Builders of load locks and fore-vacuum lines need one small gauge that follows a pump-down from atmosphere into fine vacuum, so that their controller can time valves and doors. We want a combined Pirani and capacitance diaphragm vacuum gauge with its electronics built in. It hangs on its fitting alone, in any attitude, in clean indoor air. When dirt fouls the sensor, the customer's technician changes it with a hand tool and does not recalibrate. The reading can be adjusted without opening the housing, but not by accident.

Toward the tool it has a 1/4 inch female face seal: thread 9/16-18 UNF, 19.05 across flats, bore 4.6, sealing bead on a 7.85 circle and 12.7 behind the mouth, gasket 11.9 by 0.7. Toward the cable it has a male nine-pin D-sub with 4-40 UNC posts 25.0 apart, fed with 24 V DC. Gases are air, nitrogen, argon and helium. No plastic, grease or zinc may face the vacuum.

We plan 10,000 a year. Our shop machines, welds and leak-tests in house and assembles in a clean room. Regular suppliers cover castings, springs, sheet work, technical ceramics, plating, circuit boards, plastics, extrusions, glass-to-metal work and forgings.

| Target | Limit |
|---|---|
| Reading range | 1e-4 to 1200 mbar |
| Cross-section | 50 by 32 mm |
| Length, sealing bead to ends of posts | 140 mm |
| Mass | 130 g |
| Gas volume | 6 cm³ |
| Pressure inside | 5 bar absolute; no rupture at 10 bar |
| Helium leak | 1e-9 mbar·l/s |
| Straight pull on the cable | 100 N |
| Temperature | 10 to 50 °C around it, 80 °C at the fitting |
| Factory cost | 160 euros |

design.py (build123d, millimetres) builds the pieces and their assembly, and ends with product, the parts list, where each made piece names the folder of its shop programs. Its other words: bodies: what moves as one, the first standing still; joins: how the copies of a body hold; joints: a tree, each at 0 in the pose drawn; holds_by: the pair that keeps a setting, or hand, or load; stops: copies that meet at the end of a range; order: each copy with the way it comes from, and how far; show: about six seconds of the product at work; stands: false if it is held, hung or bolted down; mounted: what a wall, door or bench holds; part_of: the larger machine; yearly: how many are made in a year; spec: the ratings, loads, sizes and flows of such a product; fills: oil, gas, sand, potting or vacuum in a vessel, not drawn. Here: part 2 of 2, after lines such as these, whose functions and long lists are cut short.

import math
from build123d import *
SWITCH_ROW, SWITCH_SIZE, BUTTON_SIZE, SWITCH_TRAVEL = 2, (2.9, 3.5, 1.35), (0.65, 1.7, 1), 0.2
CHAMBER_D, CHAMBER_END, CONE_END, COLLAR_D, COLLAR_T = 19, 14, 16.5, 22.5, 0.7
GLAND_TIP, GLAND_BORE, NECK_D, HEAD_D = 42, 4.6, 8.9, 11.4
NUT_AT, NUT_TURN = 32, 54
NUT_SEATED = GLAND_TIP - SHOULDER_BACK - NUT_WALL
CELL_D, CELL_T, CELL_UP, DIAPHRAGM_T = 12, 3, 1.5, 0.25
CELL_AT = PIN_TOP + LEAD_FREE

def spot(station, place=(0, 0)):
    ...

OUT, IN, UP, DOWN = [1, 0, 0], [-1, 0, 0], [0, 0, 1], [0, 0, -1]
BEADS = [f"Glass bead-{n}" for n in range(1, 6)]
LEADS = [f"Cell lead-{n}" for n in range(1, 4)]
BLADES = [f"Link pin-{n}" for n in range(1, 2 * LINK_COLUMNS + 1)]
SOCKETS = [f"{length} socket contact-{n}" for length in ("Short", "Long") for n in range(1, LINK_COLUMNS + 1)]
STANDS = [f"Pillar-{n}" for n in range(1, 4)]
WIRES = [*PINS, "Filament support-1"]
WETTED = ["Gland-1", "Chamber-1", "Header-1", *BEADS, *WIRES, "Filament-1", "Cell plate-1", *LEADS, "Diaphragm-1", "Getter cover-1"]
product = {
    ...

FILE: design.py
    "order": [
        {"group": "cell", "steps": [
            {"put": ["Cell plate-1"]},
            {"put": LEADS, "from": IN, "travel": 5},
            {"put": ["Diaphragm-1"], "from": OUT, "travel": 5},
            {"put": ["Getter spring-1"], "from": IN, "travel": 5},
            {"put": ["Getter-1"], "from": IN, "travel": 5},
            {"put": ["Getter cover-1"], "from": IN, "travel": 5}]},
        {"group": "insert", "steps": [
            {"put": ["Header-1"]},
            {"put": BEADS, "from": OUT, "travel": 6},
            {"put": WIRES, "from": OUT, "travel": 15},
            {"put": ["@cell"], "from": OUT, "travel": 25},
            {"put": ["Filament-1"], "from": DOWN, "travel": 6}]},
        {"group": "base", "steps": [
            {"put": ["Base plate-1"]},
            {"put": STANDS, "from": IN, "travel": 5}]},
        {"group": "fitting", "steps": [
            {"put": ["Gland-1"]},
            {"put": ["Nut-1"], "from": IN, "travel": 40}]},
        {"group": "sensor electronics", "steps": [
            {"put": ["Sensor board-1"]},
            {"put": ["Link bar-1", *BLADES], "from": IN, "travel": 6}]},
        {"group": "sensor", "steps": [
            {"put": ["Chamber-1"]},
            {"put": ["@base"], "from": IN, "travel": 20},
            {"put": ["@fitting"], "from": OUT, "travel": 10},
            {"put": ["@insert"], "from": IN, "travel": 30},
            {"put": ["Thermometer-1"], "from": IN, "travel": 10},
            {"put": ["@sensor electronics"], "from": IN, "travel": 10},
            {"put": ["Board screw-1", "Board screw-2", "Board screw-3"], "from": IN, "travel": 10}]},
        {"group": "electronics", "steps": [
            {"put": ["Main board-1"]},
            {"put": ["Switch body-1", "Switch button-1"], "from": UP, "travel": 5},
            {"put": ["Jack-1"], "from": UP, "travel": 5},
            {"put": ["Green LED-1", "Red LED-1"], "from": DOWN, "travel": 5},
            {"put": ["Socket strip-1", *SOCKETS], "from": DOWN, "travel": 6},
            {"put": ["Plug shell-1", "Plug insulator-1", "Plug contacts-1"], "from": DOWN, "travel": 6}]},
        {"group": "front", "steps": [
            {"put": ["Plug plate-1"]},
            {"put": ["Light pipe-1"], "from": OUT, "travel": 5}]},
        {"put": ["Cap-1"]},
        {"put": ["@electronics"], "path": [[0, 0, 1.2], [40, 0, 0]]},
        {"put": ["@front"], "from": IN, "travel": 15},
        {"put": ["Sleeve-1"], "from": OUT, "travel": 45},
        {"put": ["Cap screw-1", "Cap screw-2"], "from": IN, "travel": 32},
        {"put": ["Face panel-1"], "from": IN, "travel": 10},
        {"put": ["Post-1", "Post-2"], "from": IN, "travel": 10},
        {"put": ["@sensor"], "from": OUT, "travel": 28},
        {"put": ["Screw-1", "Screw-2"], "from": OUT, "travel": 12},
        {"put": ["Label-1"], "from": DOWN, "travel": 6},
        {"put": ["Dust cover-1", "Dust cover-2"], "from": IN, "travel": 6},
    ],
    "show": [
        {"move": {"nut.slide": CONE_END - NUT_AT}, "seconds": 1},
        {"move": {"nut.slide": NUT_SEATED - NUT_AT, "nut.turn": 720}, "seconds": 2.5},
        {"light": True, "seconds": 1},
        {"move": {"adjust": SWITCH_TRAVEL}, "seconds": 0.7},
        {"move": {"adjust": 0}, "seconds": 0.7},
    ],
    "fills": [{"in": "Chamber-1", "of": "vacuum", "litres": 0.0053}],
    "stands": False,
    "mounted": ["Gland-1"],
    "part_of": "vacuum chamber",
    "spec": {
        "mates": [["Gland-1", "face seal 1/4 female"]],
        "vacuum": ["Gland-1", "Chamber-1", "Header-1", *BEADS, *WIRES], "wetted": WETTED, "meets": ["air", "N2", "Ar", "He"],
        "mbar": 5e-5, "bar": 5, "bake_c": 80, "range_c": [10, 50],
        "volts": 24, "watts": 2.5, "ip": 40, "hot": {"Filament-1": 160},  # upper limits
        "size": [None, 45, 28], "grams": 130,
        "loads": [{"in": "Chamber-1", "bar": 5}, {"on": "Plug shell-1", "newtons": 100, "way": IN}],  # a tug on the cable
        # a dead end: gas reaches the sensors and nothing flows through
        "flows": [{"of": "air", "bar": 5, "in": spot(GLAND_TIP - 1), "out": spot(CELL_AT + CELL_T + 2), "bore": 4}],
    },
}
